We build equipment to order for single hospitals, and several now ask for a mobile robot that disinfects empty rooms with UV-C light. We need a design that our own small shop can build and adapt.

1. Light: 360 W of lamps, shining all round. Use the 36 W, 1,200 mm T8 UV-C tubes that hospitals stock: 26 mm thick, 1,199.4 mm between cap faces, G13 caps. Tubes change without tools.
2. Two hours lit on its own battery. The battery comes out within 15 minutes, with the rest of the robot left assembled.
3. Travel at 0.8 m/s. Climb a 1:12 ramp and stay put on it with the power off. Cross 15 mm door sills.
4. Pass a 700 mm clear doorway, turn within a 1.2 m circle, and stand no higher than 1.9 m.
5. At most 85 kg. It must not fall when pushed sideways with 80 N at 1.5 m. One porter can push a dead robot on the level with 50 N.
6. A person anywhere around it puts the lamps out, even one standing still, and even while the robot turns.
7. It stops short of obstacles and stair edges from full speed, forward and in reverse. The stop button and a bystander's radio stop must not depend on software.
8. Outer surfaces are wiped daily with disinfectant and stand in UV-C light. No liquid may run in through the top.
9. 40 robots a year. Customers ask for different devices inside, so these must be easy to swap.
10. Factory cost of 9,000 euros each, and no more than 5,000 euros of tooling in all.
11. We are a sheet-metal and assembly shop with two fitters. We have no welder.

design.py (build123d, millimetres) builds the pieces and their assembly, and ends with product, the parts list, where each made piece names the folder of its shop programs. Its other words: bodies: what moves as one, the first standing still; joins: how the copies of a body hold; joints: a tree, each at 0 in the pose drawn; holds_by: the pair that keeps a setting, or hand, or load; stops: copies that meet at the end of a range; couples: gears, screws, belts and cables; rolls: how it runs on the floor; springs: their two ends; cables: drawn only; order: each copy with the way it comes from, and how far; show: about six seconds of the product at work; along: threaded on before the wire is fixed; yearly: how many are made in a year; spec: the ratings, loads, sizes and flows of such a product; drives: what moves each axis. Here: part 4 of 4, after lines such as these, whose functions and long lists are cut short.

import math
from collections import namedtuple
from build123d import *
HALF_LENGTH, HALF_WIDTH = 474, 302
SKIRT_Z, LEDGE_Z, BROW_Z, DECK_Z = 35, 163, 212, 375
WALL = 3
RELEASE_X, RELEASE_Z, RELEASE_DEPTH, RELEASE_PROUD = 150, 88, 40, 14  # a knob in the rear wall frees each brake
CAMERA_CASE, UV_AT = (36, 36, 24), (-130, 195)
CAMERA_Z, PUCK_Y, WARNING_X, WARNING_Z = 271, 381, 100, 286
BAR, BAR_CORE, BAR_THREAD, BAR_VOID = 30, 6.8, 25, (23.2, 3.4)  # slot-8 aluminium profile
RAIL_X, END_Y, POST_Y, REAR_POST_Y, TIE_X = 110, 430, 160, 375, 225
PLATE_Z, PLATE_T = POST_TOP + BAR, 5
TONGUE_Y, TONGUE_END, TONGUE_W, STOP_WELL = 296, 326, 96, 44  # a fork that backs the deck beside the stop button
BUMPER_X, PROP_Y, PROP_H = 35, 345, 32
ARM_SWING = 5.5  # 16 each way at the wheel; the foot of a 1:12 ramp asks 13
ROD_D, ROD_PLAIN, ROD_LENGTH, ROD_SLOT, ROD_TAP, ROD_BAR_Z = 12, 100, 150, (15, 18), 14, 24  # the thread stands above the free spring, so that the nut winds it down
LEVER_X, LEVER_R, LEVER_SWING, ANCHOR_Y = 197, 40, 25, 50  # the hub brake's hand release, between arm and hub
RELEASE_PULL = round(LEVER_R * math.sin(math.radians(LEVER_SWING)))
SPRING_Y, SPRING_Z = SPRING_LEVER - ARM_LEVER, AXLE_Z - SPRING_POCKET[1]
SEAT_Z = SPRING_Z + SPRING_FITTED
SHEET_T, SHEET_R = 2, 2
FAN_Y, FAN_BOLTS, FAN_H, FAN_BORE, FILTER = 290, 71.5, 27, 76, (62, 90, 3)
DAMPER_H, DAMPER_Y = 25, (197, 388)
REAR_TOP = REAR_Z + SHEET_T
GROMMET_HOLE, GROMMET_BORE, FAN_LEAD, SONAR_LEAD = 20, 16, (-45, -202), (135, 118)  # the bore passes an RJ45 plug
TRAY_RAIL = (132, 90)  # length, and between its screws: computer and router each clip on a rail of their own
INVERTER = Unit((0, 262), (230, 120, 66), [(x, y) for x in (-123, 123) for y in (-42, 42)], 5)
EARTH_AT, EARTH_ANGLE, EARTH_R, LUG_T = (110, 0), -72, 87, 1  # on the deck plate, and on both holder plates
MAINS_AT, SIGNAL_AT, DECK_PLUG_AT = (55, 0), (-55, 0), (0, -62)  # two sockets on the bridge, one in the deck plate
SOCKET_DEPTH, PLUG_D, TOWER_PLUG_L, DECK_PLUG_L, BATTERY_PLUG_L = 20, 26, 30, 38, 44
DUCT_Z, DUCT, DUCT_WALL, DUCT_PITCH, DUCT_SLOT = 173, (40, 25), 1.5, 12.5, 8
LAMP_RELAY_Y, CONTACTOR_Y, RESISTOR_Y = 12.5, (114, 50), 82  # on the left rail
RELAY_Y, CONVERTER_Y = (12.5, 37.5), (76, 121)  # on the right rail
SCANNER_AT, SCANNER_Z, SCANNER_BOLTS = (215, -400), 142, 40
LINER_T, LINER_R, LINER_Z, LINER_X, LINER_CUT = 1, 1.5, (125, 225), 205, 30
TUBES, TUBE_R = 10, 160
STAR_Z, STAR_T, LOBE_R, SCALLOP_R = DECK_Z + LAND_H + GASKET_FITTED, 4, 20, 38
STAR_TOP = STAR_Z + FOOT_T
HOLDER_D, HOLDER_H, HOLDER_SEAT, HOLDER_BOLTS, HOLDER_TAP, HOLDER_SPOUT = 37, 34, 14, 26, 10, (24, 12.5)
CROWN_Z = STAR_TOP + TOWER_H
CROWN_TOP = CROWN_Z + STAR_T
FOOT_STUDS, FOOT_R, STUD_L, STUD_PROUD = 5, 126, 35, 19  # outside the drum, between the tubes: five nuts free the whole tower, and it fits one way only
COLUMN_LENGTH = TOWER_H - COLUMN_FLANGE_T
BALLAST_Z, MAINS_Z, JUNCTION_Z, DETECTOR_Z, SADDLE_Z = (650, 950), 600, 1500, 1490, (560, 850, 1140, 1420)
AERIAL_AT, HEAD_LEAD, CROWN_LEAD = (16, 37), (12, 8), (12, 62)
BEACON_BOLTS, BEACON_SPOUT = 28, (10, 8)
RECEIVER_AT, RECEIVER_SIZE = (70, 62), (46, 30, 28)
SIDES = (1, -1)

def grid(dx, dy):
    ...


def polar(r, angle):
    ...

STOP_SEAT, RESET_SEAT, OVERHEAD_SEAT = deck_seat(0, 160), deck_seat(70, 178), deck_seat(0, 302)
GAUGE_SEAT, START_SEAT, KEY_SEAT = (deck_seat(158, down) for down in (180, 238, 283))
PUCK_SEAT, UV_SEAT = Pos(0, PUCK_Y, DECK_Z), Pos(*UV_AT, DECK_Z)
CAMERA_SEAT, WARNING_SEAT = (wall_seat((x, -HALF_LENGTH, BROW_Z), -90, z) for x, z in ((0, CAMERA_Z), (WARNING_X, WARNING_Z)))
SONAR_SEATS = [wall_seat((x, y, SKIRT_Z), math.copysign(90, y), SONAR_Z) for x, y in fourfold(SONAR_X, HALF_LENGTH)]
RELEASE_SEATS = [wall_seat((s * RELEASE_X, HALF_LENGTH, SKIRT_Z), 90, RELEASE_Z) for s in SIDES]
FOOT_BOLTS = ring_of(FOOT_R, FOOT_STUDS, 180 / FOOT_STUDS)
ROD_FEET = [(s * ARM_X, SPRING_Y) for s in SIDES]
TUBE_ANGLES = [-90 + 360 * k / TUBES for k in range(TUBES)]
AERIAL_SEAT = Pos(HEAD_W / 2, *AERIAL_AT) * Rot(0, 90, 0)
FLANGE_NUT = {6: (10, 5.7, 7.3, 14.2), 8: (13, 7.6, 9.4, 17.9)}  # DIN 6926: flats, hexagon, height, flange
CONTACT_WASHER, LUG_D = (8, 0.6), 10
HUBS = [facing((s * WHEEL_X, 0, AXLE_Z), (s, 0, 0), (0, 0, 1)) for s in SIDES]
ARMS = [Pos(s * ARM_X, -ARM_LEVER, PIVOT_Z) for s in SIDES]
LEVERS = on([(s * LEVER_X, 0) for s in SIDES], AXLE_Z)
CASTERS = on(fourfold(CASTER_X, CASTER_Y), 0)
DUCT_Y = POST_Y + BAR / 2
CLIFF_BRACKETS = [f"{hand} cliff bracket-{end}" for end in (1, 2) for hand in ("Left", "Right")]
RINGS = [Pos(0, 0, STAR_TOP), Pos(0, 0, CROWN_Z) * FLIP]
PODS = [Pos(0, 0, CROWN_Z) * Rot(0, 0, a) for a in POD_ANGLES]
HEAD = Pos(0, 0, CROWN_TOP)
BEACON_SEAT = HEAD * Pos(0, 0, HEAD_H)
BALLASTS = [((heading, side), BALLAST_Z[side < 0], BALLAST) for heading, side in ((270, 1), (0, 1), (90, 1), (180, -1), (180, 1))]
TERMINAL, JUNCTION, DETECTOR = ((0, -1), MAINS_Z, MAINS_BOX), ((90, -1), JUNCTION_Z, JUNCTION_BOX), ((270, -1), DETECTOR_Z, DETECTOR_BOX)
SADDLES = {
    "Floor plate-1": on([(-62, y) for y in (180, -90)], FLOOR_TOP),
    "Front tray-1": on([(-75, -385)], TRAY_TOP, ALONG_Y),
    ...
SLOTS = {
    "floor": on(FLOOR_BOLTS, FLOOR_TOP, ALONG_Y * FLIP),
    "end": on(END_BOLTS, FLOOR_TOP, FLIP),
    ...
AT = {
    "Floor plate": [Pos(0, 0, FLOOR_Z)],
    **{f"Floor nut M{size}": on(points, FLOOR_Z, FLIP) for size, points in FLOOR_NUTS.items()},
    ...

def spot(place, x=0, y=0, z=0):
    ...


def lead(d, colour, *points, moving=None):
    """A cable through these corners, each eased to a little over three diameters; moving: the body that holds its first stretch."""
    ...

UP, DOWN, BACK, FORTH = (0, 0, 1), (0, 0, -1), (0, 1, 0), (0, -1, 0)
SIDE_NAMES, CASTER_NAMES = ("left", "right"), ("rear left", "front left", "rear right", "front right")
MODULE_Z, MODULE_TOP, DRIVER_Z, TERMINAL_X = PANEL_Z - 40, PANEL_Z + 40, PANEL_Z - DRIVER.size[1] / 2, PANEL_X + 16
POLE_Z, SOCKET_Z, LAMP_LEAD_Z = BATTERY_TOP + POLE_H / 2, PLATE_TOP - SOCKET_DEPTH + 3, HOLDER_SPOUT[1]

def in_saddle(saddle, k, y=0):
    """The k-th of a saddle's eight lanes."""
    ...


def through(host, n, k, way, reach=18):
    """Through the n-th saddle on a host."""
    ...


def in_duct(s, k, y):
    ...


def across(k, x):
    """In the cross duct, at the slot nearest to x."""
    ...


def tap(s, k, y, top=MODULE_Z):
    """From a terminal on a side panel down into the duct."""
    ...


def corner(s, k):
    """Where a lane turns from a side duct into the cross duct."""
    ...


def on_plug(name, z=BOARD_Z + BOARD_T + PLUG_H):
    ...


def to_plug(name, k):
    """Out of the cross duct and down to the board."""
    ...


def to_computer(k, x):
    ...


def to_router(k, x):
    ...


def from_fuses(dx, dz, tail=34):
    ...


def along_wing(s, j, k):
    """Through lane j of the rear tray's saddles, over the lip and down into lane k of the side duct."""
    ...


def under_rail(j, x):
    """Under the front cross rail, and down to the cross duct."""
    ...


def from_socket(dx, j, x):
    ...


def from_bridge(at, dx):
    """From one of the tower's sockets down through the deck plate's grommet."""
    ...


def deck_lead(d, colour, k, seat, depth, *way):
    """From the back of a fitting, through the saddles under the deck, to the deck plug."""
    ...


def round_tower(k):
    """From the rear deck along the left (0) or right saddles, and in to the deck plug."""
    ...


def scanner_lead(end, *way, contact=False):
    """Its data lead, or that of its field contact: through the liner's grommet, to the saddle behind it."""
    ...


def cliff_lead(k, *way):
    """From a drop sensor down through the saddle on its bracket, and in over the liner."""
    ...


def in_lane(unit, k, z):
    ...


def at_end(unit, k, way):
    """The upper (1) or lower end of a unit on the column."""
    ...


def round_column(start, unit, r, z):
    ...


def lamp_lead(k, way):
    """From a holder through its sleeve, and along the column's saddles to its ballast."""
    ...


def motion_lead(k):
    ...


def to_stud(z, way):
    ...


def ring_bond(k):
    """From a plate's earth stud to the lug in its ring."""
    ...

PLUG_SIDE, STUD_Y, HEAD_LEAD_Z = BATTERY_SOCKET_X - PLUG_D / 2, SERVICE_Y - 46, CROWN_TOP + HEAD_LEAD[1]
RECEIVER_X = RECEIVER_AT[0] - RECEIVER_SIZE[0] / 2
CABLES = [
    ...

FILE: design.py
    *[lead(3.5, "red", *from_fuses(6 * k - 10, 10, 36 + 4 * k), *along_wing(-1, 4 + k, k), *tap(-1, k, y)[::-1]) for k, y in ((1, 62.5), (2, 112.5))],  # converters' supply
    lead(4, "red", *tap(-1, 6, 75), corner(-1, 6), *to_plug("supply", 6)),  # 24 V to the board
    lead(3.5, "black", *tap(-1, 3, 125), corner(-1, 3), *to_computer(3, -100)),  # 12 V
    lead(3.5, "black", *tap(-1, 8, 125), corner(-1, 8), *to_router(8, 25)),
    lead(5, "yellow", *tap(-1, 0, RELAY_Y[0]), corner(-1, 0), *to_plug("stop relay", 0)),
    lead(4, "yellow", *tap(-1, 5, RELAY_Y[1]), corner(-1, 5), *to_plug("stop relay", 5)),  # guard relay
    lead(4, "grey", *tap(1, 0, LAMP_RELAY_Y), corner(1, 0), *to_plug("lamp relay", 0)),
    lead(4, "grey", *tap(1, 11, 112.5), in_duct(1, 11, -125), corner(1, 6), *to_plug("contactors", 6)),
    *[lead(3.5, "grey", *tap(s, 1, -87.5, DRIVER_Z), corner(s, 1), *to_plug(f"{side} drive", 1)) for s, side in zip(SIDES, ("left", "right"))],  # RS-485, and 24 V for enable and brake
    lead(3, "grey", *to_plug("computer", 0)[::-1], *to_computer(0, -37.5)),
    lead(4, "blue", *to_router(2, 37.5)[::-1], *to_computer(2, -50)),  # Ethernet
    scanner_lead(0, (160, across(12, 0)[1], DUCT_Z), *to_computer(12, -75)),
    scanner_lead(1, in_duct(-1, 12, DUCT_Y + 25), corner(-1, 12), *to_computer(12, -87.5)),
    scanner_lead(0, (160, -240, DUCT_Z), on_plug("front guard", DUCT_Z - 15), on_plug("front guard"), contact=True),
    scanner_lead(1, in_duct(-1, 13, DUCT_Y + 25), corner(-1, 13), *to_plug("rear guard", 13), contact=True),
    *[cliff_lead(k, *way, on_plug("front guard", DUCT_Z), on_plug("front guard")) for k, way in enumerate(([], [corner(-1, 14), corner(1, 14)]))],
    *[cliff_lead(3 - k, in_duct(s, 9, DUCT_Y + 20), corner(s, 9), *to_plug("rear guard", 9)) for k, s in enumerate(SIDES)],
    lead(3, "grey", spot(SONAR_SEATS[1], z=-24), (SONAR_LEAD[0], -425, SONAR_LEAD[1]), (SONAR_LEAD[0], -375, SONAR_LEAD[1]), on_plug("front left sonar", 145), on_plug("front left sonar")),
    lead(3, "grey", spot(SONAR_SEATS[3], z=-24), (-SONAR_LEAD[0], -425, SONAR_LEAD[1]), (-SONAR_LEAD[0], -386, SONAR_LEAD[1]), *through("Front tray-1", 0, 5, (1, 0, 0)),
         (-10, -380, 112), on_plug("front right sonar", 145), on_plug("front right sonar")),
    *[lead(3, "grey", spot(SONAR_SEATS[2 * k], z=-24), *through(f"Rear post-{k + 1}", 0, 5, FORTH), in_duct(s, 4, DUCT_Y + 20), corner(s, 4), *to_plug(f"rear {side} sonar", 4))
      for k, (s, side) in enumerate(zip(SIDES, ("left", "right")))],
    *[lead(2.5, "black", *start, (FAN_LEAD[0] + dx, FAN_LEAD[1], 80), (FAN_LEAD[0] + dx, FAN_LEAD[1], 138 + dx), on_plug(name, 138 + dx), on_plug(name)) for name, dx, start in (
        ("front fan", 2, [(-25, 40 - FAN_Y, 60), (-25, -225, 60)]),
        ("rear fan", -2, [(-25, FAN_Y - 40, 50), (-25, 225, 50), *[in_saddle(SADDLES["Floor plate-1"][n], 0, y) for n, y in ((0, 25), (1, -112))]]))],
    lead(6, "white", (INVERTER.size[0] / 2, 235, REAR_TOP + 40), (182, 235, REAR_TOP + 40), *through("Cross rail-1", 0, 1, FORTH, 35), in_saddle(SADDLES["Deck plate-1"][0], 5, -28),
         (182, LAMP_RELAY_Y, SOCKET_Z), (182, LAMP_RELAY_Y, MODULE_TOP)),  # 230 V to the lamp relay, and on to the socket
    lead(6, "white", (165, LAMP_RELAY_Y, MODULE_TOP), (165, LAMP_RELAY_Y, PLATE_Z - 18), *from_bridge(MAINS_AT, 2)[::-1]),
    lead(2.5, "green", *from_bridge(MAINS_AT, -4), (MAINS_AT[0], -32, SOCKET_Z), (EARTH_AT[0], -32, PLATE_Z - 1.5), (EARTH_AT[0], -5, PLATE_Z - 1.5)),  # earth
    lead(5, "grey", *from_bridge(SIGNAL_AT, 0), *under_rail(0, -37.5), across(2, -37.5), *to_plug("tower", 2)),
    lead(5.5, "grey", *from_socket(0, 2, -25), across(12, -25), *to_plug("deck", 12)),
    lead(3, "black", *from_socket(-5, 5, -62.5), *to_computer(12, -62.5)),  # camera
    lead(3, "black", *from_socket(5, 3, -12.5), across(4, -12.5), *to_router(4, 62.5)),  # Wi-Fi
    deck_lead(4, "grey", 4, START_SEAT, 34, spot(START_SEAT, -40, -25, -40)),
    deck_lead(3, "grey", 3, KEY_SEAT, 34),
    deck_lead(4, "grey", 2, WARNING_SEAT, 34),
    deck_lead(3, "black", 1, CAMERA_SEAT, WALL + CAMERA_CASE[2]),
    deck_lead(3, "yellow", 0, OVERHEAD_SEAT, 22),
    deck_lead(4, "yellow", 5, STOP_SEAT, 45, (0, -TONGUE_END - 20, 292), (100, -TONGUE_END - 20, 296)),  # round the fork, so that the shell lifts off
    deck_lead(4, "grey", 6, RESET_SEAT, 34),
    deck_lead(3, "grey", 7, GAUGE_SEAT, 15),
    lead(3, "black", (5, PUCK_Y, DECK_Z - 16), *[in_saddle(SADDLES["Upper shell-1"][2], 1, y) for y in (PROP_Y - PUCK_Y, 20)], *round_tower(0)),
    lead(2.5, "grey", spot(UV_SEAT, -5, 0, -18), spot(UV_SEAT, -30, 0, -18), *round_tower(1)),
    lead(6, "white", (*MAINS_AT, STAR_Z + TOWER_PLUG_L), (*MAINS_AT, 455), in_lane(TERMINAL, 7, 520), at_end(TERMINAL, 7, -1)),  # in the tower
    *[lead(4, "white", at_end(TERMINAL, k, -1), in_lane(TERMINAL, k, 530), *round_column(-20, unit, 68, 490 - 5 * k), in_lane(unit, 5, 505), at_end(unit, 5, -1))
      for k, unit in zip((0, 3, 6, 4, 5), BALLASTS)],
    lead(2.5, "green", at_end(TERMINAL, 1, -1), in_lane(TERMINAL, 5, 520), *to_stud(STAR_TOP, 1)),
    lead(2.5, "green", at_end(TERMINAL, 5, 1), in_lane(TERMINAL, 5, CROWN_Z - 70), *to_stud(CROWN_Z, -1)),
    *[ring_bond(k) for k in range(len(RINGS))],
    *[lamp_lead(k, way) for way in SIDES for k in range(TUBES)],
    lead(5, "grey", (*SIGNAL_AT, STAR_Z + TOWER_PLUG_L), (*SIGNAL_AT, 440), *round_column(160, JUNCTION, 72, 462), in_lane(JUNCTION, 5, 510), at_end(JUNCTION, 5, -1)),
    *[motion_lead(k) for k in range(len(PODS))],
    lead(4, "grey", at_end(DETECTOR, 5, -1), in_lane(DETECTOR, 5, 1400), *round_column(230, JUNCTION, 66, 1370), in_lane(JUNCTION, 6, 1395), at_end(JUNCTION, 6, -1)),  # 24 V and the detector's contact
    lead(4, "grey", (RECEIVER_X, CROWN_LEAD[1] + 2, CROWN_TOP + 18), (CROWN_LEAD[0] + 2, CROWN_LEAD[1] + 2, CROWN_TOP + 18), (CROWN_LEAD[0] + 2, CROWN_LEAD[1] + 2, CROWN_Z - 20),
         in_lane(JUNCTION, 6, JUNCTION_Z + 50), at_end(JUNCTION, 6, 1)),  # receiver
    lead(4, "grey", spot(BEACON_SEAT, z=-BEACON_SPOUT[1]), (0, 0, HEAD_LEAD_Z + 6), (HEAD_LEAD[0] - 2, 20, HEAD_LEAD_Z), (HEAD_LEAD[0] - 2, CROWN_LEAD[1] - 1, HEAD_LEAD_Z),
         (HEAD_LEAD[0] - 2, CROWN_LEAD[1] - 1, CROWN_Z - 20), in_lane(JUNCTION, 7, JUNCTION_Z + 50), at_end(JUNCTION, 7, 1)),
    lead(1.2, "black", spot(HEAD * AERIAL_SEAT, z=-9), spot(HEAD * AERIAL_SEAT, z=-20), (HEAD_LEAD[0] + 2, AERIAL_AT[0], HEAD_LEAD_Z), (HEAD_LEAD[0] + 2, RECEIVER_AT[1] - 12, HEAD_LEAD_Z),
         (RECEIVER_X, RECEIVER_AT[1] - 12, HEAD_LEAD_Z)),
]


# ---- The product

def each(name, k=0, n=1):
    """A piece's copies; with k and n, the k-th of n equal shares."""
    share = len(AT[name]) // n
    return [f"{name}-{i + 1}" for i in range(k * share, (k + 1) * share)]


def place_of(copy):
    name, _, number = copy.rpartition("-")
    return AT[name][int(number) - 1]


def put(copies, travel, way=None):
    """Steps for a piece's or a list's copies. Each comes from way, which is a vector or an axis of its own ("+z" if left out)."""
    steps = {}
    for copy in each(copies) if isinstance(copies, str) else copies:
        own = {"+z": (0, 0, 1), "-z": (0, 0, -1), "+x": (1, 0, 0)}.get(way or "+z")
        direction = Vector(spot(place_of(copy), *own)) - place_of(copy).position if own else way
        steps.setdefault(tuple(round(v, 4) + 0.0 for v in direction), []).append(copy)
    return [{"put": names, "from": list(direction), "travel": travel} for direction, names in steps.items()]


def first(*copies):
    return [{"put": list(copies)}]


def group(name, steps, travel=0, way=(0, 0, 1)):
    """Built on the bench, then put in."""
    return [{"group": name, "steps": steps}, {"put": [f"@{name}"], **({"from": list(way), "travel": travel} if travel else {})}]


def slot_nuts(use, k=0, n=1):
    start = sum(len(places) for places in list(SLOTS.values())[:list(SLOTS).index(use)])
    share = len(SLOTS[use]) // n
    return each("Slot nut")[start + k * share:start + (k + 1) * share]


def saddles(host):
    return [copy for copy in each("Cable saddle") if any(place_of(copy) is place for place in SADDLES[host])]


def pairs(name, host, how):
    """Joins the copies of name, in equal shares, to the copies of host."""
    return [[copy, other, how] for k, other in enumerate(each(host)) for copy in each(name, k, len(AT[host]))]


def made(name, material, finish, **more):
    return {name: {"folder": name.lower().replace(" ", "_"), "material": material, "finish": finish, **more}}


def bought(what, finish, grams, *threads, **more):
    return {"bought": what, "finish": finish, "grams": grams, **({"threads": list(threads)} if threads else {}), **more}


def thread(male, d, pitch, z0, z1, x=0, y=0):
    return {"male": male, "d": d, "pitch": pitch, "from": [x, y, z0], "to": [x, y, z1]}


HUB_FIXED = ("Hub axle", "Hub stator", "Hub winding", "Hub encoder", "Hub brake", "Hub bearing inner", "Release anchor")
HUB_TURNING = ("Hub rim", "Hub magnets", "Hub brake disc", "Hub cover", "Hub bearing outer", "Tyre")
shares = lambda names, k, n: [copy for name in names for copy in each(name, k, n)]


def caster_steps(k):
    return group(f"caster {k + 1}", first(f"Caster bracket-{k + 1}") + put(each("Caster nut", k, 4), 20) + put(each("Ear nut", k, 4), 20)
                 + [{"put": shares(("Caster plate", "Caster fork", "Caster wheel"), k, 4), "from": DOWN, "travel": 80}] + put(each("Caster screw", k, 4), 110), 110)


def drive_steps(k):
    return group(f"{SIDE_NAMES[k]} drive", first(f"Swing arm-{k + 1}") + put(each("Pivot bush", k, 2), 20)
                 + [{"put": shares(HUB_FIXED + HUB_TURNING + ("Release lever",), k, 2), "from": UP, "travel": 120}] + put(each("Axle clamp", k, 2), 30) + put(each("Clamp screw", k, 2), 40)
                 + put(each("Pivot bracket", k, 2), 50, DOWN) + put(each("Pivot pin", k, 2), 90) + put(each("Pivot nut", k, 2), 60), 200)


def panel_steps(k):
    return group(f"{SIDE_NAMES[k]} panel", first(f"Side panel-{k + 1}") + put(each("Panel nut", k, 2), 20) + put(each("Motor driver", k, 2), 40) + put(each("Driver screw", k, 2), 45)
                 + put(each("Mounting rail", k, 2), 20) + put(each("Rail screw", k, 2), 45), 200, (SIDES[k], 0, 0))


def bracket_steps(name, piece):
    return [step for k in range(4) for step in group(f"{name.lower()} bracket {k + 1}", first(f"{piece}-{k + 1}") + put(each(f"{name} nut", k, 4), 20), 150)]


def cliff_steps(k):
    return group(f"cliff sensor {k + 1}", first(CLIFF_BRACKETS[k]) + put(each("Cliff sensor", k, 4), 45) + put(each("Cliff nut", k, 4), 45) + put(saddles(CLIFF_BRACKETS[k]), 30),
                 40, (FORTH, BACK)[k // 2])


def earth_steps(k):
    return put([f"Earth stud-{k + 1}"], 20) + put([f"Earth lug-{k + 2}"], 20) + put([f"Earth nut-{k + 1}"], 20)


def holder_steps(k, ring, screws):
    """What the lower (0) or the upper plate carries."""
    return (earth_steps(k) + put(each("Lamp holder", k, 2), 20)
            + group(ring.lower(), first(f"{ring}-1") + put([f"Earth lug-{k + 4}"], 20) + put([f"Earth screw-{k + 2}"], 20), 60, (0, 0, SIDES[k]))
            + put(screws, 20) + put(each("Lead sleeve", k, 2), 40))


def pod_steps(k):
    return group(f"pod {k + 1}", first(f"Sensor pod-{k + 1}") + put(each("Pod insert", k, 5), 20) + put(each("Motion sensor", k, 5), 25) + put(each("Motion nut", k, 5), 30), 60, DOWN)


def tube_steps(k):
    x, y = polar(1, TUBE_ANGLES[k])
    return [{"put": [f"UV tube-{k + 1}"] + each("Tube cap", k, TUBES), "from": [x, y, 0], "travel": 60, "turn": {"at": [TUBE_R * x, TUBE_R * y, 0], "axis": UP, "angle": 90}}]


SPACERS, SPACER_SCREWS, SOCKET_NUTS = each("Plate spacer"), each("Spacer screw"), each("Socket nut")

RAIL_MODULES = (("Lamp relay", "Contactor", "Precharge resistor"), ("Safety relay", "Guard relay", "Logic supply", "Converter"))

# Screws without a lock nut go in with thread locker, but not those in plastics or on earth lugs. The base is wired and run before its upper shell goes on;
# upper shell, tower and battery are each wired on the bench, and plugged in. For service the tower lifts off whole, and fits its studs without the shell too.
ORDER = (
    first("Floor plate-1") + put("Floor nut M6", 20) + put("Floor nut M5", 20) + put("Floor nut M4", 20)
    + put("Long rail", 40, UP) + put(slot_nuts("floor") + slot_nuts("clip") + slot_nuts("damper"), 850, BACK)
    + put("End rail", 40, UP) + put(each("Butt screw", 0, 2), 60) + put(slot_nuts("end", 0, 2) + slot_nuts("pan", 0, 2), 200, (1, 0, 0))
    + put(slot_nuts("end", 1, 2) + slot_nuts("pan", 1, 2), 200, (-1, 0, 0)) + put("Floor screw", 20)
    + put(slot_nuts("scanner"), 80, "+x")
    + put("Pan runner", 60) + put("Runner screw", 30) + put("Pan stop", 60) + put("Stop screw", 60) + put(saddles("Floor plate-1"), 60)
    + put("Post", 40, UP) + put("Rear post", 40, UP) + put(each("Post screw")[:6], 60) + put(slot_nuts("panel") + slot_nuts("duct") + slot_nuts("liner") + slot_nuts("ear"), 180, UP)
    + [step for k in range(4) for step in caster_steps(k)] + put("Bracket screw", 80)
    + put("Spring rod", 40) + put("Rod screw", 20) + put(each("Buffer", 0, 2), 160) + drive_steps(0) + drive_steps(1) + put("Pivot screw", 20)
    + put(each("Buffer", 1, 2), 110) + put("Wheel spring", 120) + put("Spring seat", 100) + put("Preload nut", 45) + put("Cable clip", 20) + put("Clip screw", 30)
    + bracket_steps("Corner", "Corner bracket") + bracket_steps("Waist", "Waist bracket") + put("Angle screw", 120)
    + put("Fan", 60) + put("Fan screw", 50) + put("Fan filter", 20, DOWN) + put("Damper", 40)
    + group("front tray", first("Front tray-1") + put("Front nut", 20) + put("Standoff", 20, "-z") + put("Tray grommet", 20) + put(saddles("Front tray-1"), 80) + put("Tray rail", 80)
            + put("Front screw", 80) + put("Computer", 80) + put("Router", 80) + put("Tray end bracket", 80) + put("Controller board", 80) + put("Board screw", 80), 240)
    + put(each("Tray screw")[:4], 220) + put("Side duct", 140, UP) + put("Cross duct", 40) + put("Duct screw", 40) + put(saddles("Rear post-1") + saddles("Rear post-2"), 30)
    + panel_steps(0) + panel_steps(1) + put("Panel screw", 30) + put("Wheel guard", 160) + put("Guard screw", 160) + [step for rail in RAIL_MODULES for name in rail for step in put(name, 120)]
    + put("End bracket", 120)
    + group("upper frame", first("Tie rail-1", "Tie rail-2") + put(slot_nuts("cover"), 290, BACK) + put(["Cross rail-1"], 40, BACK) + put(["Cross rail-2"], 40, FORTH)
            + [step for k, s in enumerate(SIDES) for step in put([nut for use in ("hanger", "tray", "cliff") for nut in slot_nuts(use, k, 2)], 200, (s, 0, 0))]
            + put(each("Butt screw", 1, 2), 60) + put(saddles("Cross rail-1") + saddles("Cross rail-2"), 30), 60)
    + group("deck", first("Deck plate-1") + put(SPACERS[:FOOT_STUDS], 20) + put(SPACER_SCREWS[:FOOT_STUDS], 30) + put("Tower stud", 30) + put("Deck socket", 30) + put(SOCKET_NUTS[2:3], 30) + put("Deck grommet", 20)
            + group("bridge", first("Socket bridge-1") + put(["Mains socket-1", "Signal socket-1"], 30) + put(SOCKET_NUTS[:2], 45), 30) + put("Bridge screw", 60)
            + put(["Earth lug-1"], 20) + put(["Earth screw-1"], 20) + put("Deck bumper", 20) + put(saddles("Deck plate-1"), 30), 60) + put(each("Post screw")[6:], 60)
    + [step for k, s in enumerate(SIDES) for step in group(f"cover {k + 1}", first(f"Side cover-{k + 1}") + put(each("Lap nut", k, 2), 20), 120, (s, 0, 0))]
    + group("front liner", first("Slot liner-1") + put(["Liner grommet-1"], 20) + put(saddles("Slot liner-1"), 30), 200)
    + group("left liner", first("Rear liner-1") + put(["Liner grommet-2"], 20), 200)
    + group("right liner", first("Rear liner-2") + put(["Liner grommet-3"], 20) + put(saddles("Rear liner-2"), 30), 200) + put("Liner screw", 20) + put("Lap screw", 20)
    + [step for k in range(2) for step in group(f"scanner {k + 1}", first(f"Scanner bracket-{k + 1}") + put(each("Laser scanner", k, 2), 20) + put(each("Scanner screw", k, 2), 90), 120, (0, -SIDES[k], 0))]
    + put("Shelf screw", 20)
    + group("lower shell", first("Lower shell-1") + put(each("Hatch nut", 1, 2), 20), 400) + put("Lower shell screw", 20) + put("Sonar", 35)
    + [{"put": shares(("Release body", "Release knob"), k, 2), "from": tuple(seat.z_axis.direction), "travel": 50} for k, seat in enumerate(RELEASE_SEATS)] + put("Release nut", 45)
    + group("rear tray", first("Rear tray-1") + put("Inverter nut", 20) + put(each("Fuse nut", 1, 2), 20) + put("Fuse block", 50) + put(each("Fuse screw", 1, 2), 20) + put("Isolator", 40, "-z")
            + put("Charge socket", 45) + put(SOCKET_NUTS[4:], 40) + put(SPACERS[FOOT_STUDS:], 20) + put([SPACER_SCREWS[FOOT_STUDS]], 30) + put("Deck buffer", 30) + put(saddles("Rear tray-1"), 30), 120)
    + put(SPACER_SCREWS[FOOT_STUDS + 1:], 60) + put(each("Tray screw")[4:], 20) + put("Inverter", 80) + put("Inverter screw", 80)
    + group("battery", first("Battery pan-1") + put("Strap stud", 20, "-z") + put(each("Fuse nut", 0, 2), 20) + put("Main fuse", 40) + put(each("Fuse screw", 0, 2), 40) + put("Battery socket", 30)
            + put(SOCKET_NUTS[3:4], 30) + put("Battery mat", 60) + put("Battery", 200) + put("Pole cover", 30) + group("strap", first("Battery strap-1") + put("Strap pad", 200, DOWN), 220) + put("Strap nut", 220), 700, BACK)
    + put("Pan screw", 20) + put("Battery plug", 20)
    + bracket_steps("Hanger", "Shell hanger") + put("Hanger screw", 30) + [step for k in range(4) for step in cliff_steps(k)] + put("Cliff screw", 30)
    + group("upper shell", first("Upper shell-1") + put(each("Hatch nut", 0, 2), 20) + [{"put": ["Stop button-1", "Stop head-1"], "from": tuple(STOP_SEAT.z_axis.direction), "travel": 60}]
            + put("Lit button", 50) + put("Key switch", 50) + put("Battery gauge", 30) + put("Warning lamp", 50) + put("Camera", 20, "-z") + put("Camera ring", 20) + put("UV sensor", 35) + put("Overhead sensor", 35)
            + put("Puck aerial", 35) + put("Control nut", 55) + put("Sensor nut", 30) + put(saddles("Upper shell-1"), 30), 200) + put("Upper shell screw", 20) + put("Deck plug", 60)
    + group("tower", first("Column-1") + put("Column dowel", 30, "-z") + put("Column nut", COLUMN_LENGTH, UP) + put("Ballast", 40) + put("Mains terminal", 40) + put("Junction box", 40)
            + put("Person detector", 40) + put("Ballast screw", 40) + put(saddles("Column-1"), 30) + put("Top flange", 30)
            + group("lower holders", first("Holder plate-1") + put(["Mains plug-1", "Signal plug-1"], 40) + put("Plug nut", 30) + holder_steps(0, "Drum ring", "Foot screw") + put("Deck gasket", 20), 80, DOWN)
            + group("tower top", first("Top plate-1") + holder_steps(1, "Top ring", each("Holder screw") + each("Ring screw")) + put("Top grommet", 20) + put("Ring grommet", 15) + [step for k in range(5) for step in pod_steps(k)] + put("Pod screw", 20)
                    + put("Radio receiver", 40), 80) + put("Column screw", 40)
            + group("sensor head", first("Sensor head-1") + put("Beacon", 30) + put("Beacon screw", 60) + put("Stub aerial", 20) + put("Aerial nut", 12), 30) + put("Head screw", 80)
            + put("Mirror drum", 200, "+x") + put("Drum screw", 100), 60)
    + [{"put": [nut], "path": [[0, 0, 40], [x, y, 0]]} for nut, (x, y) in zip(each("Tower nut"), FOOT_BOLTS)]
    + put("Upper hatch", 40) + put("Lower hatch", 60, BACK) + put("Hatch screw", 20)
    + [step for k in range(TUBES) for step in tube_steps(k)])

BLUE, ANODISED, POWDER = "#2a14b4 paint", "anodised aluminium", "dark grey paint"
HUB_MOTOR = "hub motor 6.5 inch, brushless, 24 V 200 W, with Hall sensors, 1024-line encoder and a spring-applied brake of 4 N m with hand release"
RELEASE = "pull control M12 with its Bowden cable, 20 mm stroke, locked by a twist"
CASTER = "swivel castor 75 mm, polyurethane, ball races, 60 kg"
TUBE = "UV-C lamp T8 G13 1200 mm 36 W, 254 nm"
STOP = "emergency stop switch 22 mm, 40 mm head, two break contacts, twist release"
NECK_22, NECK_12 = thread(True, 22, 1.5, 0, -14), thread(True, 12, 1, 0, -14)
NOSE, RING_NUT = thread(True, 20, 1, 2, 12), thread(False, 20, 1, 2, 12)
CONNECTORS = {"Battery": "two-pole 80 A", "Deck": "24-way with a coaxial insert"}  # each keyed its own way
TOWER_CONNECTORS = {"Mains": "230 V 10 A with leading earth", "Signal": "12-way"}
STANDARD = {
    "ISO7380 M3x6": ["Board screw"], "ISO7380 M3x8": ["Scanner screw", "Pod screw"], "ISO7380 M3x10": ["Holder screw", "Beacon screw"], "ISO7380 M3x12": ["Ring screw"], "ISO7380 M3x16": ["Foot screw"],
    "ISO7380 M4x6": ["Earth screw"], "ISO7380 M4x8": ["Front screw", "Fuse screw", "Driver screw", "Rail screw", "Lap screw", "Ballast screw", "Bridge screw"],
    "ISO7380 M4x16": ["Earth stud"], "ISO7380 M4x20": ["Head screw"], "ISO7380 M4x35": ["Fan screw"],
    "ISO7380 M5x10": ["Stop screw", "Guard screw", "Inverter screw", "Angle screw", "Lower shell screw", "Upper shell screw"], "ISO7380 M5x12": ["Hatch screw"],
    "ISO7380 M6x8": ["Liner screw", "Duct screw", "Pivot screw"], "ISO7380 M6x10": ["Floor screw", "Pan screw", "Clip screw", "Tray screw", "Panel screw", "Shelf screw", "Cliff screw"],
    "ISO7380 M6x12": ["Caster screw", "Bracket screw", "Rod screw"], "ISO7380 M6x16": ["Hanger screw"],
    "ISO7380 M8x20": ["Spacer screw"], "ISO7380 M8x30": ["Column screw"], "ISO7380 M8x40": ["Butt screw"], "ISO7380 M8x50": ["Post screw"],
    "ISO4762 M6x35": ["Clamp screw"], "ISO4026 M8x35": ["Tower stud"], "TAPPING 4.8x19": ["Runner screw"], "ISO2338 4x20": ["Column dowel"],
    "ISO10511 M4": ["Earth nut"], "ISO7040 M10": ["Pivot nut", "Preload nut"],
    "ISO4035 M12x1": ["Sensor nut", "Motion nut", "Cliff nut", "Release nut"], "ISO4035 M6x0.75": ["Aerial nut"],
    "CLINCH M4": ["Floor nut M4", "Front nut", "Fuse nut", "Panel nut", "Lap nut"], "CLINCH M6": ["Floor nut M6", "Caster nut"],
    "CLINCH M5": ["Floor nut M5", "Ear nut", "Inverter nut", "Corner nut", "Waist nut", "Hanger nut"],
    "STANDOFF M3x10": ["Standoff"], "STUD M6x16": ["Strap stud"], "INSERT M3x4": ["Pod insert"]}
IN_SIGHT = ("Lower shell screw", "Upper shell screw", "Hatch screw", "Holder screw", "Ring screw", "Foot screw", "Pod screw", "Tower stud")
PRESSED = [("Floor nut M4", "Floor plate"), ("Floor nut M5", "Floor plate"), ("Floor nut M6", "Floor plate"), ("Strap stud", "Battery pan"),
           ("Caster nut", "Caster bracket"), ("Ear nut", "Caster bracket"), ("Front nut", "Front tray"), ("Standoff", "Front tray"), ("Inverter nut", "Rear tray"),
           ("Panel nut", "Side panel"), ("Lap nut", "Side cover"), ("Corner nut", "Corner bracket"), ("Waist nut", "Waist bracket"), ("Hanger nut", "Shell hanger"),
           ("Pod insert", "Sensor pod"), ("Column dowel", "Column"), ("Pivot bush", "Swing arm")]

product = {
    "name": "Mobile UV-C disinfection robot",
    "yearly": 40,
    "pieces": {
        **made("Upper shell", "ABS", BLUE), **made("Lower shell", "ABS", BLUE),
        **made("Floor plate", "mild steel S235", POWDER), **made("Caster bracket", "mild steel S235", POWDER), **made("Pivot bracket", "mild steel S235", "zinc steel"),
        **made("Battery strap", "mild steel S235", POWDER), **made("Battery mat", "rubber EPDM", "black rubber"),
        **{name: piece for part in ("Long rail", "End rail", "Cross rail", "Post", "Rear post", "Tie rail", "Column") for name, piece in made(part, "aluminium 6063-T6", "aluminium").items()},
        **{name: piece for part in ("Deck plate", "Corner bracket", "Waist bracket", "Shell hanger", "Pan stop", "Front tray", "Rear tray", "Side panel", "Socket bridge", "Top flange", "Left cliff bracket", "Right cliff bracket")
           for name, piece in made(part, "aluminium 5052-H32", "aluminium").items()},
        **{name: piece for part in ("Slot liner", "Rear liner", "Side cover", "Battery pan", "Scanner bracket", "Wheel guard") for name, piece in made(part, "aluminium 5052-H32", "black paint").items()},
        **{name: piece for part in ("Holder plate", "Upper hatch", "Lower hatch") for name, piece in made(part, "aluminium 5052-H32", BLUE).items()},
        **made("Top plate", "aluminium 5052-H32", ANODISED), **made("Mirror drum", "aluminium 1050-H14", "polished aluminium"),
        **{name: piece for part in ("Swing arm", "Axle clamp", "Spring seat", "Plate spacer", "Drum ring", "Top ring") for name, piece in made(part, "aluminium 6061-T6", "aluminium").items()},
        **made("Pivot bush", "phosphor bronze", "bronze"), **made("Pan runner", "HDPE", "white plastic"), **made("Deck gasket", "foam", "black rubber"), **made("Sensor pod", "PA12", "light grey paint"),
        **made("Spring rod", "free-cutting steel 11SMnPb30", "zinc steel", threads=[thread(True, 10, 1.5, ROD_PLAIN, ROD_LENGTH)]),
        **made("Wheel spring", "spring steel", "blackened steel"), **made("Sensor head", "PA12", "black paint"), **made("Controller board", "FR4", "green plastic"),
        **{name: {"bought": size, **({"finish": "stainless steel"} if name in IN_SIGHT else {})} for size, names in STANDARD.items() for name in names},
        **{name: bought(f"spring-ball slot nut M{d} for slot 8", "zinc steel", 7, thread(False, d, pitch, -0.7, -8.3), material="steel") for name, d, pitch in (("Slot nut", 6, 1), ("Column nut", 4, 0.7))},
        "Hatch nut": bought("bonding nut M5 on an 18 mm base", "stainless steel", 3, thread(False, 5, 0.8, 0, 6), material="steel"),
        "Pivot pin": bought("shoulder screw ISO 7379 12x50 M10, hardened and ground", "blackened steel", 70, thread(True, 10, 1.5, -50, -66), material="steel"),
        **{name: bought("panel nut M22x1.5", "black plastic", 3, thread(False, 22, 1.5, 0, 5)) for name in ("Control nut", "Socket nut", "Plug nut")},
        **{name: bought(f"flange lock nut DIN 6926 M{d}", finish, grams, thread(False, d, pitch, 0, FLANGE_NUT[d][2]), material="steel")
           for name, d, pitch, finish, grams in (("Strap nut", 6, 1, "zinc steel", 3.5), ("Tower nut", 8, 1.25, "blackened steel", 7.5))},
        "Drum screw": bought("button head screw M3x8 with a captive toothed contact washer", "stainless steel", 0.8, thread(True, 3, 0.5, 0, CONTACT_WASHER[1] - 8), material="steel"),
        "Camera ring": bought("ring nut M16x1", "chrome", 3, thread(False, 16, 1, 0, 3)),
        "Buffer": bought("polyurethane buffer ring 20x10, 90 Shore A, to grip a 12 mm rod", "black rubber", 2.5, material="TPU"),
        "Pole cover": bought("insulating rubber boot for a battery pole", "black rubber", 7, material="rubber EPDM"),
        "Fan filter": bought("dust filter 62x90 in a frame of magnet strip", "black plastic", 10),
        "Deck bumper": bought("self-adhesive rubber bumper 19x9.6", "black rubber", 2, material="rubber EPDM"),
        "Deck buffer": bought("parabolic rubber buffer 30x32, M8 stud", "black rubber", 30, thread(True, 8, 1.25, 0, -20)),
        "Strap pad": bought("self-adhesive foam tape 30x12", "black rubber", 15, material="foam"),
        "Cable clip": bought("P-clip, nylon, cable clamp for 5.5 mm", "black plastic", 0.8),
        "Cable saddle": bought("self-adhesive cable tie mount 28x16 with its tie, cable clamp", "white plastic", 1.2),
        **{name: bought(f"slotted wiring duct 25x40, {length} long", "grey plastic", 0.2 * length) for name, length in (("Side duct", 2 * POST_Y + BAR), ("Cross duct", 2 * RAIL_X + BAR))},
        "Lead sleeve": bought("silicone sleeving 8x0.6, opaque to UV", "white rubber", 0.6, material="silicone"),
        "Damper": bought("anti-vibration mount 20x25, M6 stud and M6 socket", "black rubber", 20, thread(True, 6, 1, 0, -8), thread(False, 6, 1, DAMPER_H, DAMPER_H - 9)),
        **{name: bought(f"membrane grommet 16x20x{t}", "black rubber", 1, material="rubber EPDM") for name, t in (("Tray grommet", SHEET_T), ("Liner grommet", LINER_T), ("Top grommet", STAR_T), ("Deck grommet", PLATE_T))},
        "Ring grommet": bought("grommet 5.5x8.5x6.4", "black rubber", 0.4, material="rubber EPDM"),
        "Hub axle": bought(HUB_MOTOR, "steel", 150), "Hub stator": bought(HUB_MOTOR, "steel", 680), "Hub winding": bought(HUB_MOTOR, "copper", 380),
        "Hub encoder": bought(HUB_MOTOR, "green plastic", 10), "Hub bearing inner": bought(HUB_MOTOR, "steel", 17), "Hub bearing outer": bought(HUB_MOTOR, "steel", 23),
        "Hub magnets": bought(HUB_MOTOR, "nickel", 160), "Hub rim": bought(HUB_MOTOR, "black paint", 600), "Hub cover": bought(HUB_MOTOR, "black paint", 160),
        "Hub brake": bought(HUB_MOTOR, "steel", 200), "Hub brake disc": bought(HUB_MOTOR, "steel", 25),
        "Tyre": bought(HUB_MOTOR, "black rubber", 420, material="rubber NR"),
        "Release anchor": bought(HUB_MOTOR, "zinc steel", 32), "Release lever": bought(HUB_MOTOR, "zinc steel", 15),
        "Release body": bought(RELEASE, "zinc steel", 24, NECK_12), "Release knob": bought(RELEASE, "red plastic", 12),
        "Caster plate": bought(CASTER, "zinc steel", 130), "Caster fork": bought(CASTER, "zinc steel", 150), "Caster wheel": bought(CASTER, "grey plastic", 90),
        "Battery": bought("LiFePO4 battery pack 25.6 V 60 Ah with BMS protection and thermistor", "dark grey plastic", 13000),
        "Main fuse": bought("main fuse 60 A in its holder", "black plastic", 70),
        "Fuse block": bought("panel fuse block with a lid, eight blade fuses and minus bar, 100 A", "black plastic", 200),
        **{f"{name} socket": bought(f"keyed panel socket, {kind}, touch-proof", "black plastic", 30, NECK_22, NOSE) for name, kind in CONNECTORS.items()},
        **{f"{name} plug": bought(f"keyed plug, {kind}, screw-locked", "black plastic", 40, RING_NUT) for name, kind in CONNECTORS.items()},
        **{f"{name} socket": bought(f"keyed blind-mate panel socket, {kind}, touch-proof, floating by 1 mm", "black plastic", 30, NECK_22) for name, kind in TOWER_CONNECTORS.items()},
        **{f"{name} plug": bought(f"keyed blind-mate panel plug, {kind}, shrouded", "black plastic", 30, NECK_22) for name, kind in TOWER_CONNECTORS.items()},
        "Isolator": bought("battery isolator switch 100 A", "red plastic", 110, thread(True, 22, 1.5, -SHEET_T, 8)),
        "Charge socket": bought("charge socket 29.2 V 15 A, touch-proof, with two pilot contacts that the plug opens", "black plastic", 30, NECK_22),
        "Inverter": bought("sine inverter 24 V to 230 V, 600 W, with remote input, an electronic 30 mA RCD that resets when its supply is cut, its own fan and overload and thermal cut-outs", "aluminium", 1700),
        "Mains terminal": bought("covered terminal block 230 V with a 3.15 A fuse, live, neutral and earth", "grey plastic", 60),
        "Earth lug": bought("earth ring terminal M4, serrated", "tin", 0.5),
        "Ballast": bought("electronic ballast 230 V for two 36 W tubes", "white paint", 200),
        "Junction box": bought("junction box with spring terminals, 24 V", "grey plastic", 35),
        "Person detector": bought("evaluation unit for five thermal-array heads, 24 V 4 W, with a contact that opens on a person or a dead head", "grey plastic", 80),
        "Contactor": bought("DC contactor, two poles of 40 A, mirror contact, coil 24 V 4 W", "grey plastic", 350),
        "Precharge resistor": bought("resistor module for TH35 rail, two of 10 ohms 25 W", "grey plastic", 70),
        "Lamp relay": bought("safety relay 24 V, three guided make contacts 230 V 6 A, safely separated, monitored start by a dry contact", "yellow plastic", 180),
        "Safety relay": bought("safety relay 24 V, two channels, manual reset with feedback loop", "yellow plastic", 180),
        "Guard relay": bought("safety relay 24 V, two guided make contacts, automatic restart", "yellow plastic", 160),
        "Logic supply": bought("DC-DC converter 18-36 V to 24 V regulated, 60 W", "blue plastic", 210),
        "Converter": bought("DC-DC converter 18-36 V to 12 V, 60 W", "blue plastic", 170),
        "Mounting rail": bought("mounting rail TH35 x 7.5", "zinc steel", 51),
        "Tray rail": bought(f"mounting rail TH35 x 7.5, {TRAY_RAIL[0]} long", "zinc steel", 43),
        **{name: bought("end bracket for TH35 rail, 9.5 mm wide, with an M3 clamp screw", "grey plastic", 15) for name in ("End bracket", "Tray end bracket")},
        "Motor driver": bought("brushless servo driver 24 V, 15 A, 30 A peak, RS-485, with enable input and monitored brake output", "black paint", 280),
        "Computer": bought("fanless computer for TH35 rail, 12 V 15 W", "dark grey paint", 700),
        "Router": bought("wireless router for TH35 rail, 12 V 4 W", "aluminium", 130),
        "Fan": bought("fan 80 mm 24 V 2 W", "black plastic", 90),
        "Laser scanner": bought("laser scanner 270 degrees, 10 m, 12 V 3 W, with switched protective fields and an isolated field contact", "black plastic", 130, *[thread(False, 3, 0.5, 0, 7, y=s * SCANNER_BOLTS / 2) for s in SIDES]),
        "Sonar": bought("ultrasonic sensor 5 V, flush, clip-in", BLUE, 12),
        "Stop button": bought(STOP, "yellow plastic", 45, NECK_22), "Stop head": bought(STOP, "red plastic", 12),
        "Lit button": bought("push button switch 22 mm with blue light", "#5aa0ff plastic", 25, NECK_22),
        "Warning lamp": bought("LED pilot lamp 22 mm, 24 V, red", "#6e1420 plastic", 18, NECK_22),
        "Key switch": bought("key switch 22 mm, two contacts", "chrome", 45, NECK_22),
        "Battery gauge": bought("battery gauge 24 V, backlit display, clip-in", "#2f7bff plastic", 22),
        "UV sensor": bought("UV-C sensor 5 V, M12", "black plastic", 10, NECK_12),
        "Camera": bought("time-of-flight depth camera, USB 5 V 2 W, 100 x 100 degrees, 4 m, M16 nose", "black plastic", 45, thread(True, 16, 1, -WALL, 3)),
        "Overhead sensor": bought("time-of-flight range sensor 24 V, 8 x 8 zones over 60 degrees, 2 m, each zone set to a range of its own or off, break contact, M12", "black plastic", 10, NECK_12),
        "Cliff sensor": bought("time-of-flight range sensor 24 V, class 1 laser spot, 1 m, 10 ms, set to 670 mm, with a contact that opens without a floor, M12", "black plastic", 15, NECK_12),
        "Puck aerial": bought("Wi-Fi puck aerial, M12", "white plastic", 15, NECK_12),
        "Motion sensor": bought("thermal-array sensor head, 32 x 32 pixels, 100 degrees, silicon lens, M12", "black plastic", 5, NECK_12),
        "Beacon": bought("LED beacon 24 V 2 W", "#8c1c28 plastic", 70, *[thread(False, 3, 0.5, 0, 9, x, y) for x, y in grid(BEACON_BOLTS, BEACON_BOLTS)]),
        "Stub aerial": bought("stub aerial with bulkhead elbow", "black plastic", 10, thread(True, 6, 0.75, 0, -9)),
        "Radio receiver": bought("safety radio receiver 24 V, two stop contacts that open without a signal", "black plastic", 45),
        "Lamp holder": bought("lamp holder G13, UV-stable", "#c9c9d6 plastic", 22, *[thread(False, 3, 0.5, 0, HOLDER_TAP, y=s * HOLDER_BOLTS / 2) for s in SIDES]),
        "UV tube": bought(TUBE, "#e2f6ff plastic", 170, material="glass"),
        "Tube cap": bought(TUBE, "aluminium", 6)},
    "bodies": {
        "frame": ["Floor plate-1"],
        **{f"{side} arm": shares(("Swing arm", "Pivot bush", "Axle clamp", "Clamp screw") + HUB_FIXED, k, 2) for k, side in enumerate(SIDE_NAMES)},
        **{f"{side} wheel": shares(HUB_TURNING, k, 2) for k, side in enumerate(SIDE_NAMES)},
        **{f"{side} {body}": each(name, k, 2) for body, name in (("brake lever", "Release lever"), ("release knob", "Release knob")) for k, side in enumerate(SIDE_NAMES)},
        **{f"{name} fork": each("Caster fork", k, 4) for k, name in enumerate(CASTER_NAMES)},
        **{f"{name} roller": each("Caster wheel", k, 4) for k, name in enumerate(CASTER_NAMES)},
        "stop head": ["Stop head-1"]},
    "joins": [
        *[join for name, host in PRESSED for join in pairs(name, host, "press")],  # the nuts and standoffs clinch into the sheet and the knurled inserts are melted in
        *[[nut, host, "press"] for k, host in enumerate(("Battery pan-1", "Rear tray-1")) for nut in each("Fuse nut", k, 2)],
        *pairs("Axle clamp", "Hub axle", "clamp"),
        *[[buffer, f"Spring rod-{k % 2 + 1}", "press"] for k, buffer in enumerate(each("Buffer"))],
        *[[module, f"Mounting rail-{k + 1}", "snap"] for k, rail in enumerate(RAIL_MODULES) for name in rail for module in each(name)],
        *pairs("End bracket", "Mounting rail", "snap"),  # it snaps on and its own screw then grips the rail
        *[[copy, f"Tray rail-{k + 1}", "snap"] for k, name in enumerate(("Computer", "Router")) for copy in each(name) + each("Tray end bracket", k, 2)],
        *pairs("Pole cover", "Battery", "press"), *pairs("Fan filter", "Floor plate", "magnet"), *pairs("Deck grommet", "Deck plate", "snap"),
        *pairs("Sonar", "Lower shell", "snap"), ["Battery gauge-1", "Upper shell-1", "snap"], *pairs("Tray grommet", "Front tray", "snap"), *pairs("Top grommet", "Top plate", "snap"),
        *[[grommet, host, "snap"] for grommet, host in zip(each("Liner grommet"), each("Slot liner") + each("Rear liner"))], *pairs("Ring grommet", "Top ring", "snap"),
        *[[f"Tube cap-{2 * k + 1 + end}", f"Lamp holder-{k + 1 + end * TUBES}", "snap"] for k in range(TUBES) for end in (0, 1)],  # a quarter turn locks the pins in sprung contacts
        *pairs("Lead sleeve", "Lamp holder", "press"),
        *[[nut, host, "glue"] for k, host in enumerate(("Upper shell-1", "Lower shell-1")) for nut in each("Hatch nut", k, 2)],
        *[[saddle, host, "glue"] for host in SADDLES for saddle in saddles(host)], ["Deck gasket-1", "Holder plate-1", "glue"],
        *pairs("Strap pad", "Battery strap", "glue"), *pairs("Battery mat", "Battery pan", "glue"),
        *pairs("Deck bumper", "Deck plate", "glue"), ["Radio receiver-1", "Top plate-1", "glue"]],  # adhesive tape
    "joints": [
        *[{"name": f"{side} suspension", "type": "hinge", "on": "frame", "moves": f"{side} arm", "at": spot(arm), "axis": [1, 0, 0], "range": [-ARM_SWING, ARM_SWING]}
          for side, arm in zip(SIDE_NAMES, ARMS)],
        *[{"name": f"{side} drive", "type": "hinge", "on": f"{side} arm", "moves": f"{side} wheel", "at": spot(hub), "axis": [1, 0, 0]} for side, hub in zip(SIDE_NAMES, HUBS)],
        *[{"name": f"{side} release", "type": "slide", "on": "frame", "moves": f"{side} release knob", "at": spot(seat), "axis": tuple(seat.z_axis.direction), "range": [0, RELEASE_PULL],
           "holds_by": [f"Release knob-{k + 1}", f"Release body-{k + 1}"]} for k, (side, seat) in enumerate(zip(SIDE_NAMES, RELEASE_SEATS))],  # a twist locks it out
        *[{"name": f"{side} brake", "type": "hinge", "on": f"{side} arm", "moves": f"{side} brake lever", "at": spot(lever), "axis": [-1, 0, 0], "range": [0, LEVER_SWING]}
          for side, lever in zip(SIDE_NAMES, LEVERS)],
        *[{"name": f"{name} swivel", "type": "hinge", "on": "frame", "moves": f"{name} fork", "at": spot(caster, z=88), "axis": UP} for name, caster in zip(CASTER_NAMES, CASTERS)],
        *[{"name": f"{name} caster", "type": "hinge", "on": f"{name} fork", "moves": f"{name} roller", "at": spot(wheel), "axis": [1, 0, 0]} for name, wheel in zip(CASTER_NAMES, AT["Caster wheel"])],
        {"name": "stop", "type": "slide", "on": "frame", "moves": "stop head", "at": spot(STOP_SEAT), "axis": tuple(STOP_SEAT.z_axis.direction), "range": [-4, 0], "holds_by": ["Stop head-1", "Stop button-1"]}],  # it latches down, and a twist frees it
    "stops": [
        *[{"joint": f"{side} suspension", "at": way * ARM_SWING, "between": [f"Swing arm-{k + 1}", f"Buffer-{k + 2 + way}"]} for k, side in enumerate(SIDE_NAMES) for way in (-1, 1)],
        *[{"joint": "stop", "at": at, "between": ["Stop head-1", "Stop button-1"]} for at in (-4, 0)]],
    "couples": [{"follows": f"{side} brake", "drive": f"{side} release", "ratio": LEVER_SWING / RELEASE_PULL, "cable": True} for side in SIDE_NAMES],
    "springs": [{"copy": f"Wheel spring-{k + 1}", "from": [f"{side} arm", [*foot, SPRING_Z]], "to": ["frame", [*foot, SEAT_Z]]} for k, (side, foot) in enumerate(zip(SIDE_NAMES, ROD_FEET))],
    "drives": [{"joint": f"{side} drive", "by": [f"Hub stator-{k + 1}", f"Hub magnets-{k + 1}"], "rated": 5, "peak": 12, "speed": 558, "brake": True} for k, side in enumerate(SIDE_NAMES)],
    "rolls": {"along": FORTH, "wheels": [[f"{side} drive", f"Tyre-{k + 1}"] for k, side in enumerate(SIDE_NAMES)] + [[f"{name} caster", f"Caster wheel-{k + 1}"] for k, name in enumerate(CASTER_NAMES)]},
    "cables": CABLES,
    "order": ORDER,
    "show": [
        {"move": {"roll": 500}, "seconds": 1.5},
        {"light": True, "seconds": 0.8},
        {"move": {"roll": 750, **{f"{side} suspension": ARM_SWING for side in SIDE_NAMES}}, "seconds": 1, "steady": True},
        {"move": {"roll": 1000, **{f"{side} suspension": 0 for side in SIDE_NAMES}}, "seconds": 1, "steady": True},
        {"move": {f"{name} swivel": 180 for name in CASTER_NAMES}, "seconds": 0.7},
        {"move": {"roll": 0}, "seconds": 2},
        {"move": {"stop": -4}, "light": False, "seconds": 0.4}],
    "spec": {"grams": 65000,
             "size": [2 * HALF_WIDTH, 2 * HALF_LENGTH + RELEASE_PROUD, 1701], "volts": 25.6, "watts": 540, "run_hours": 2},
}
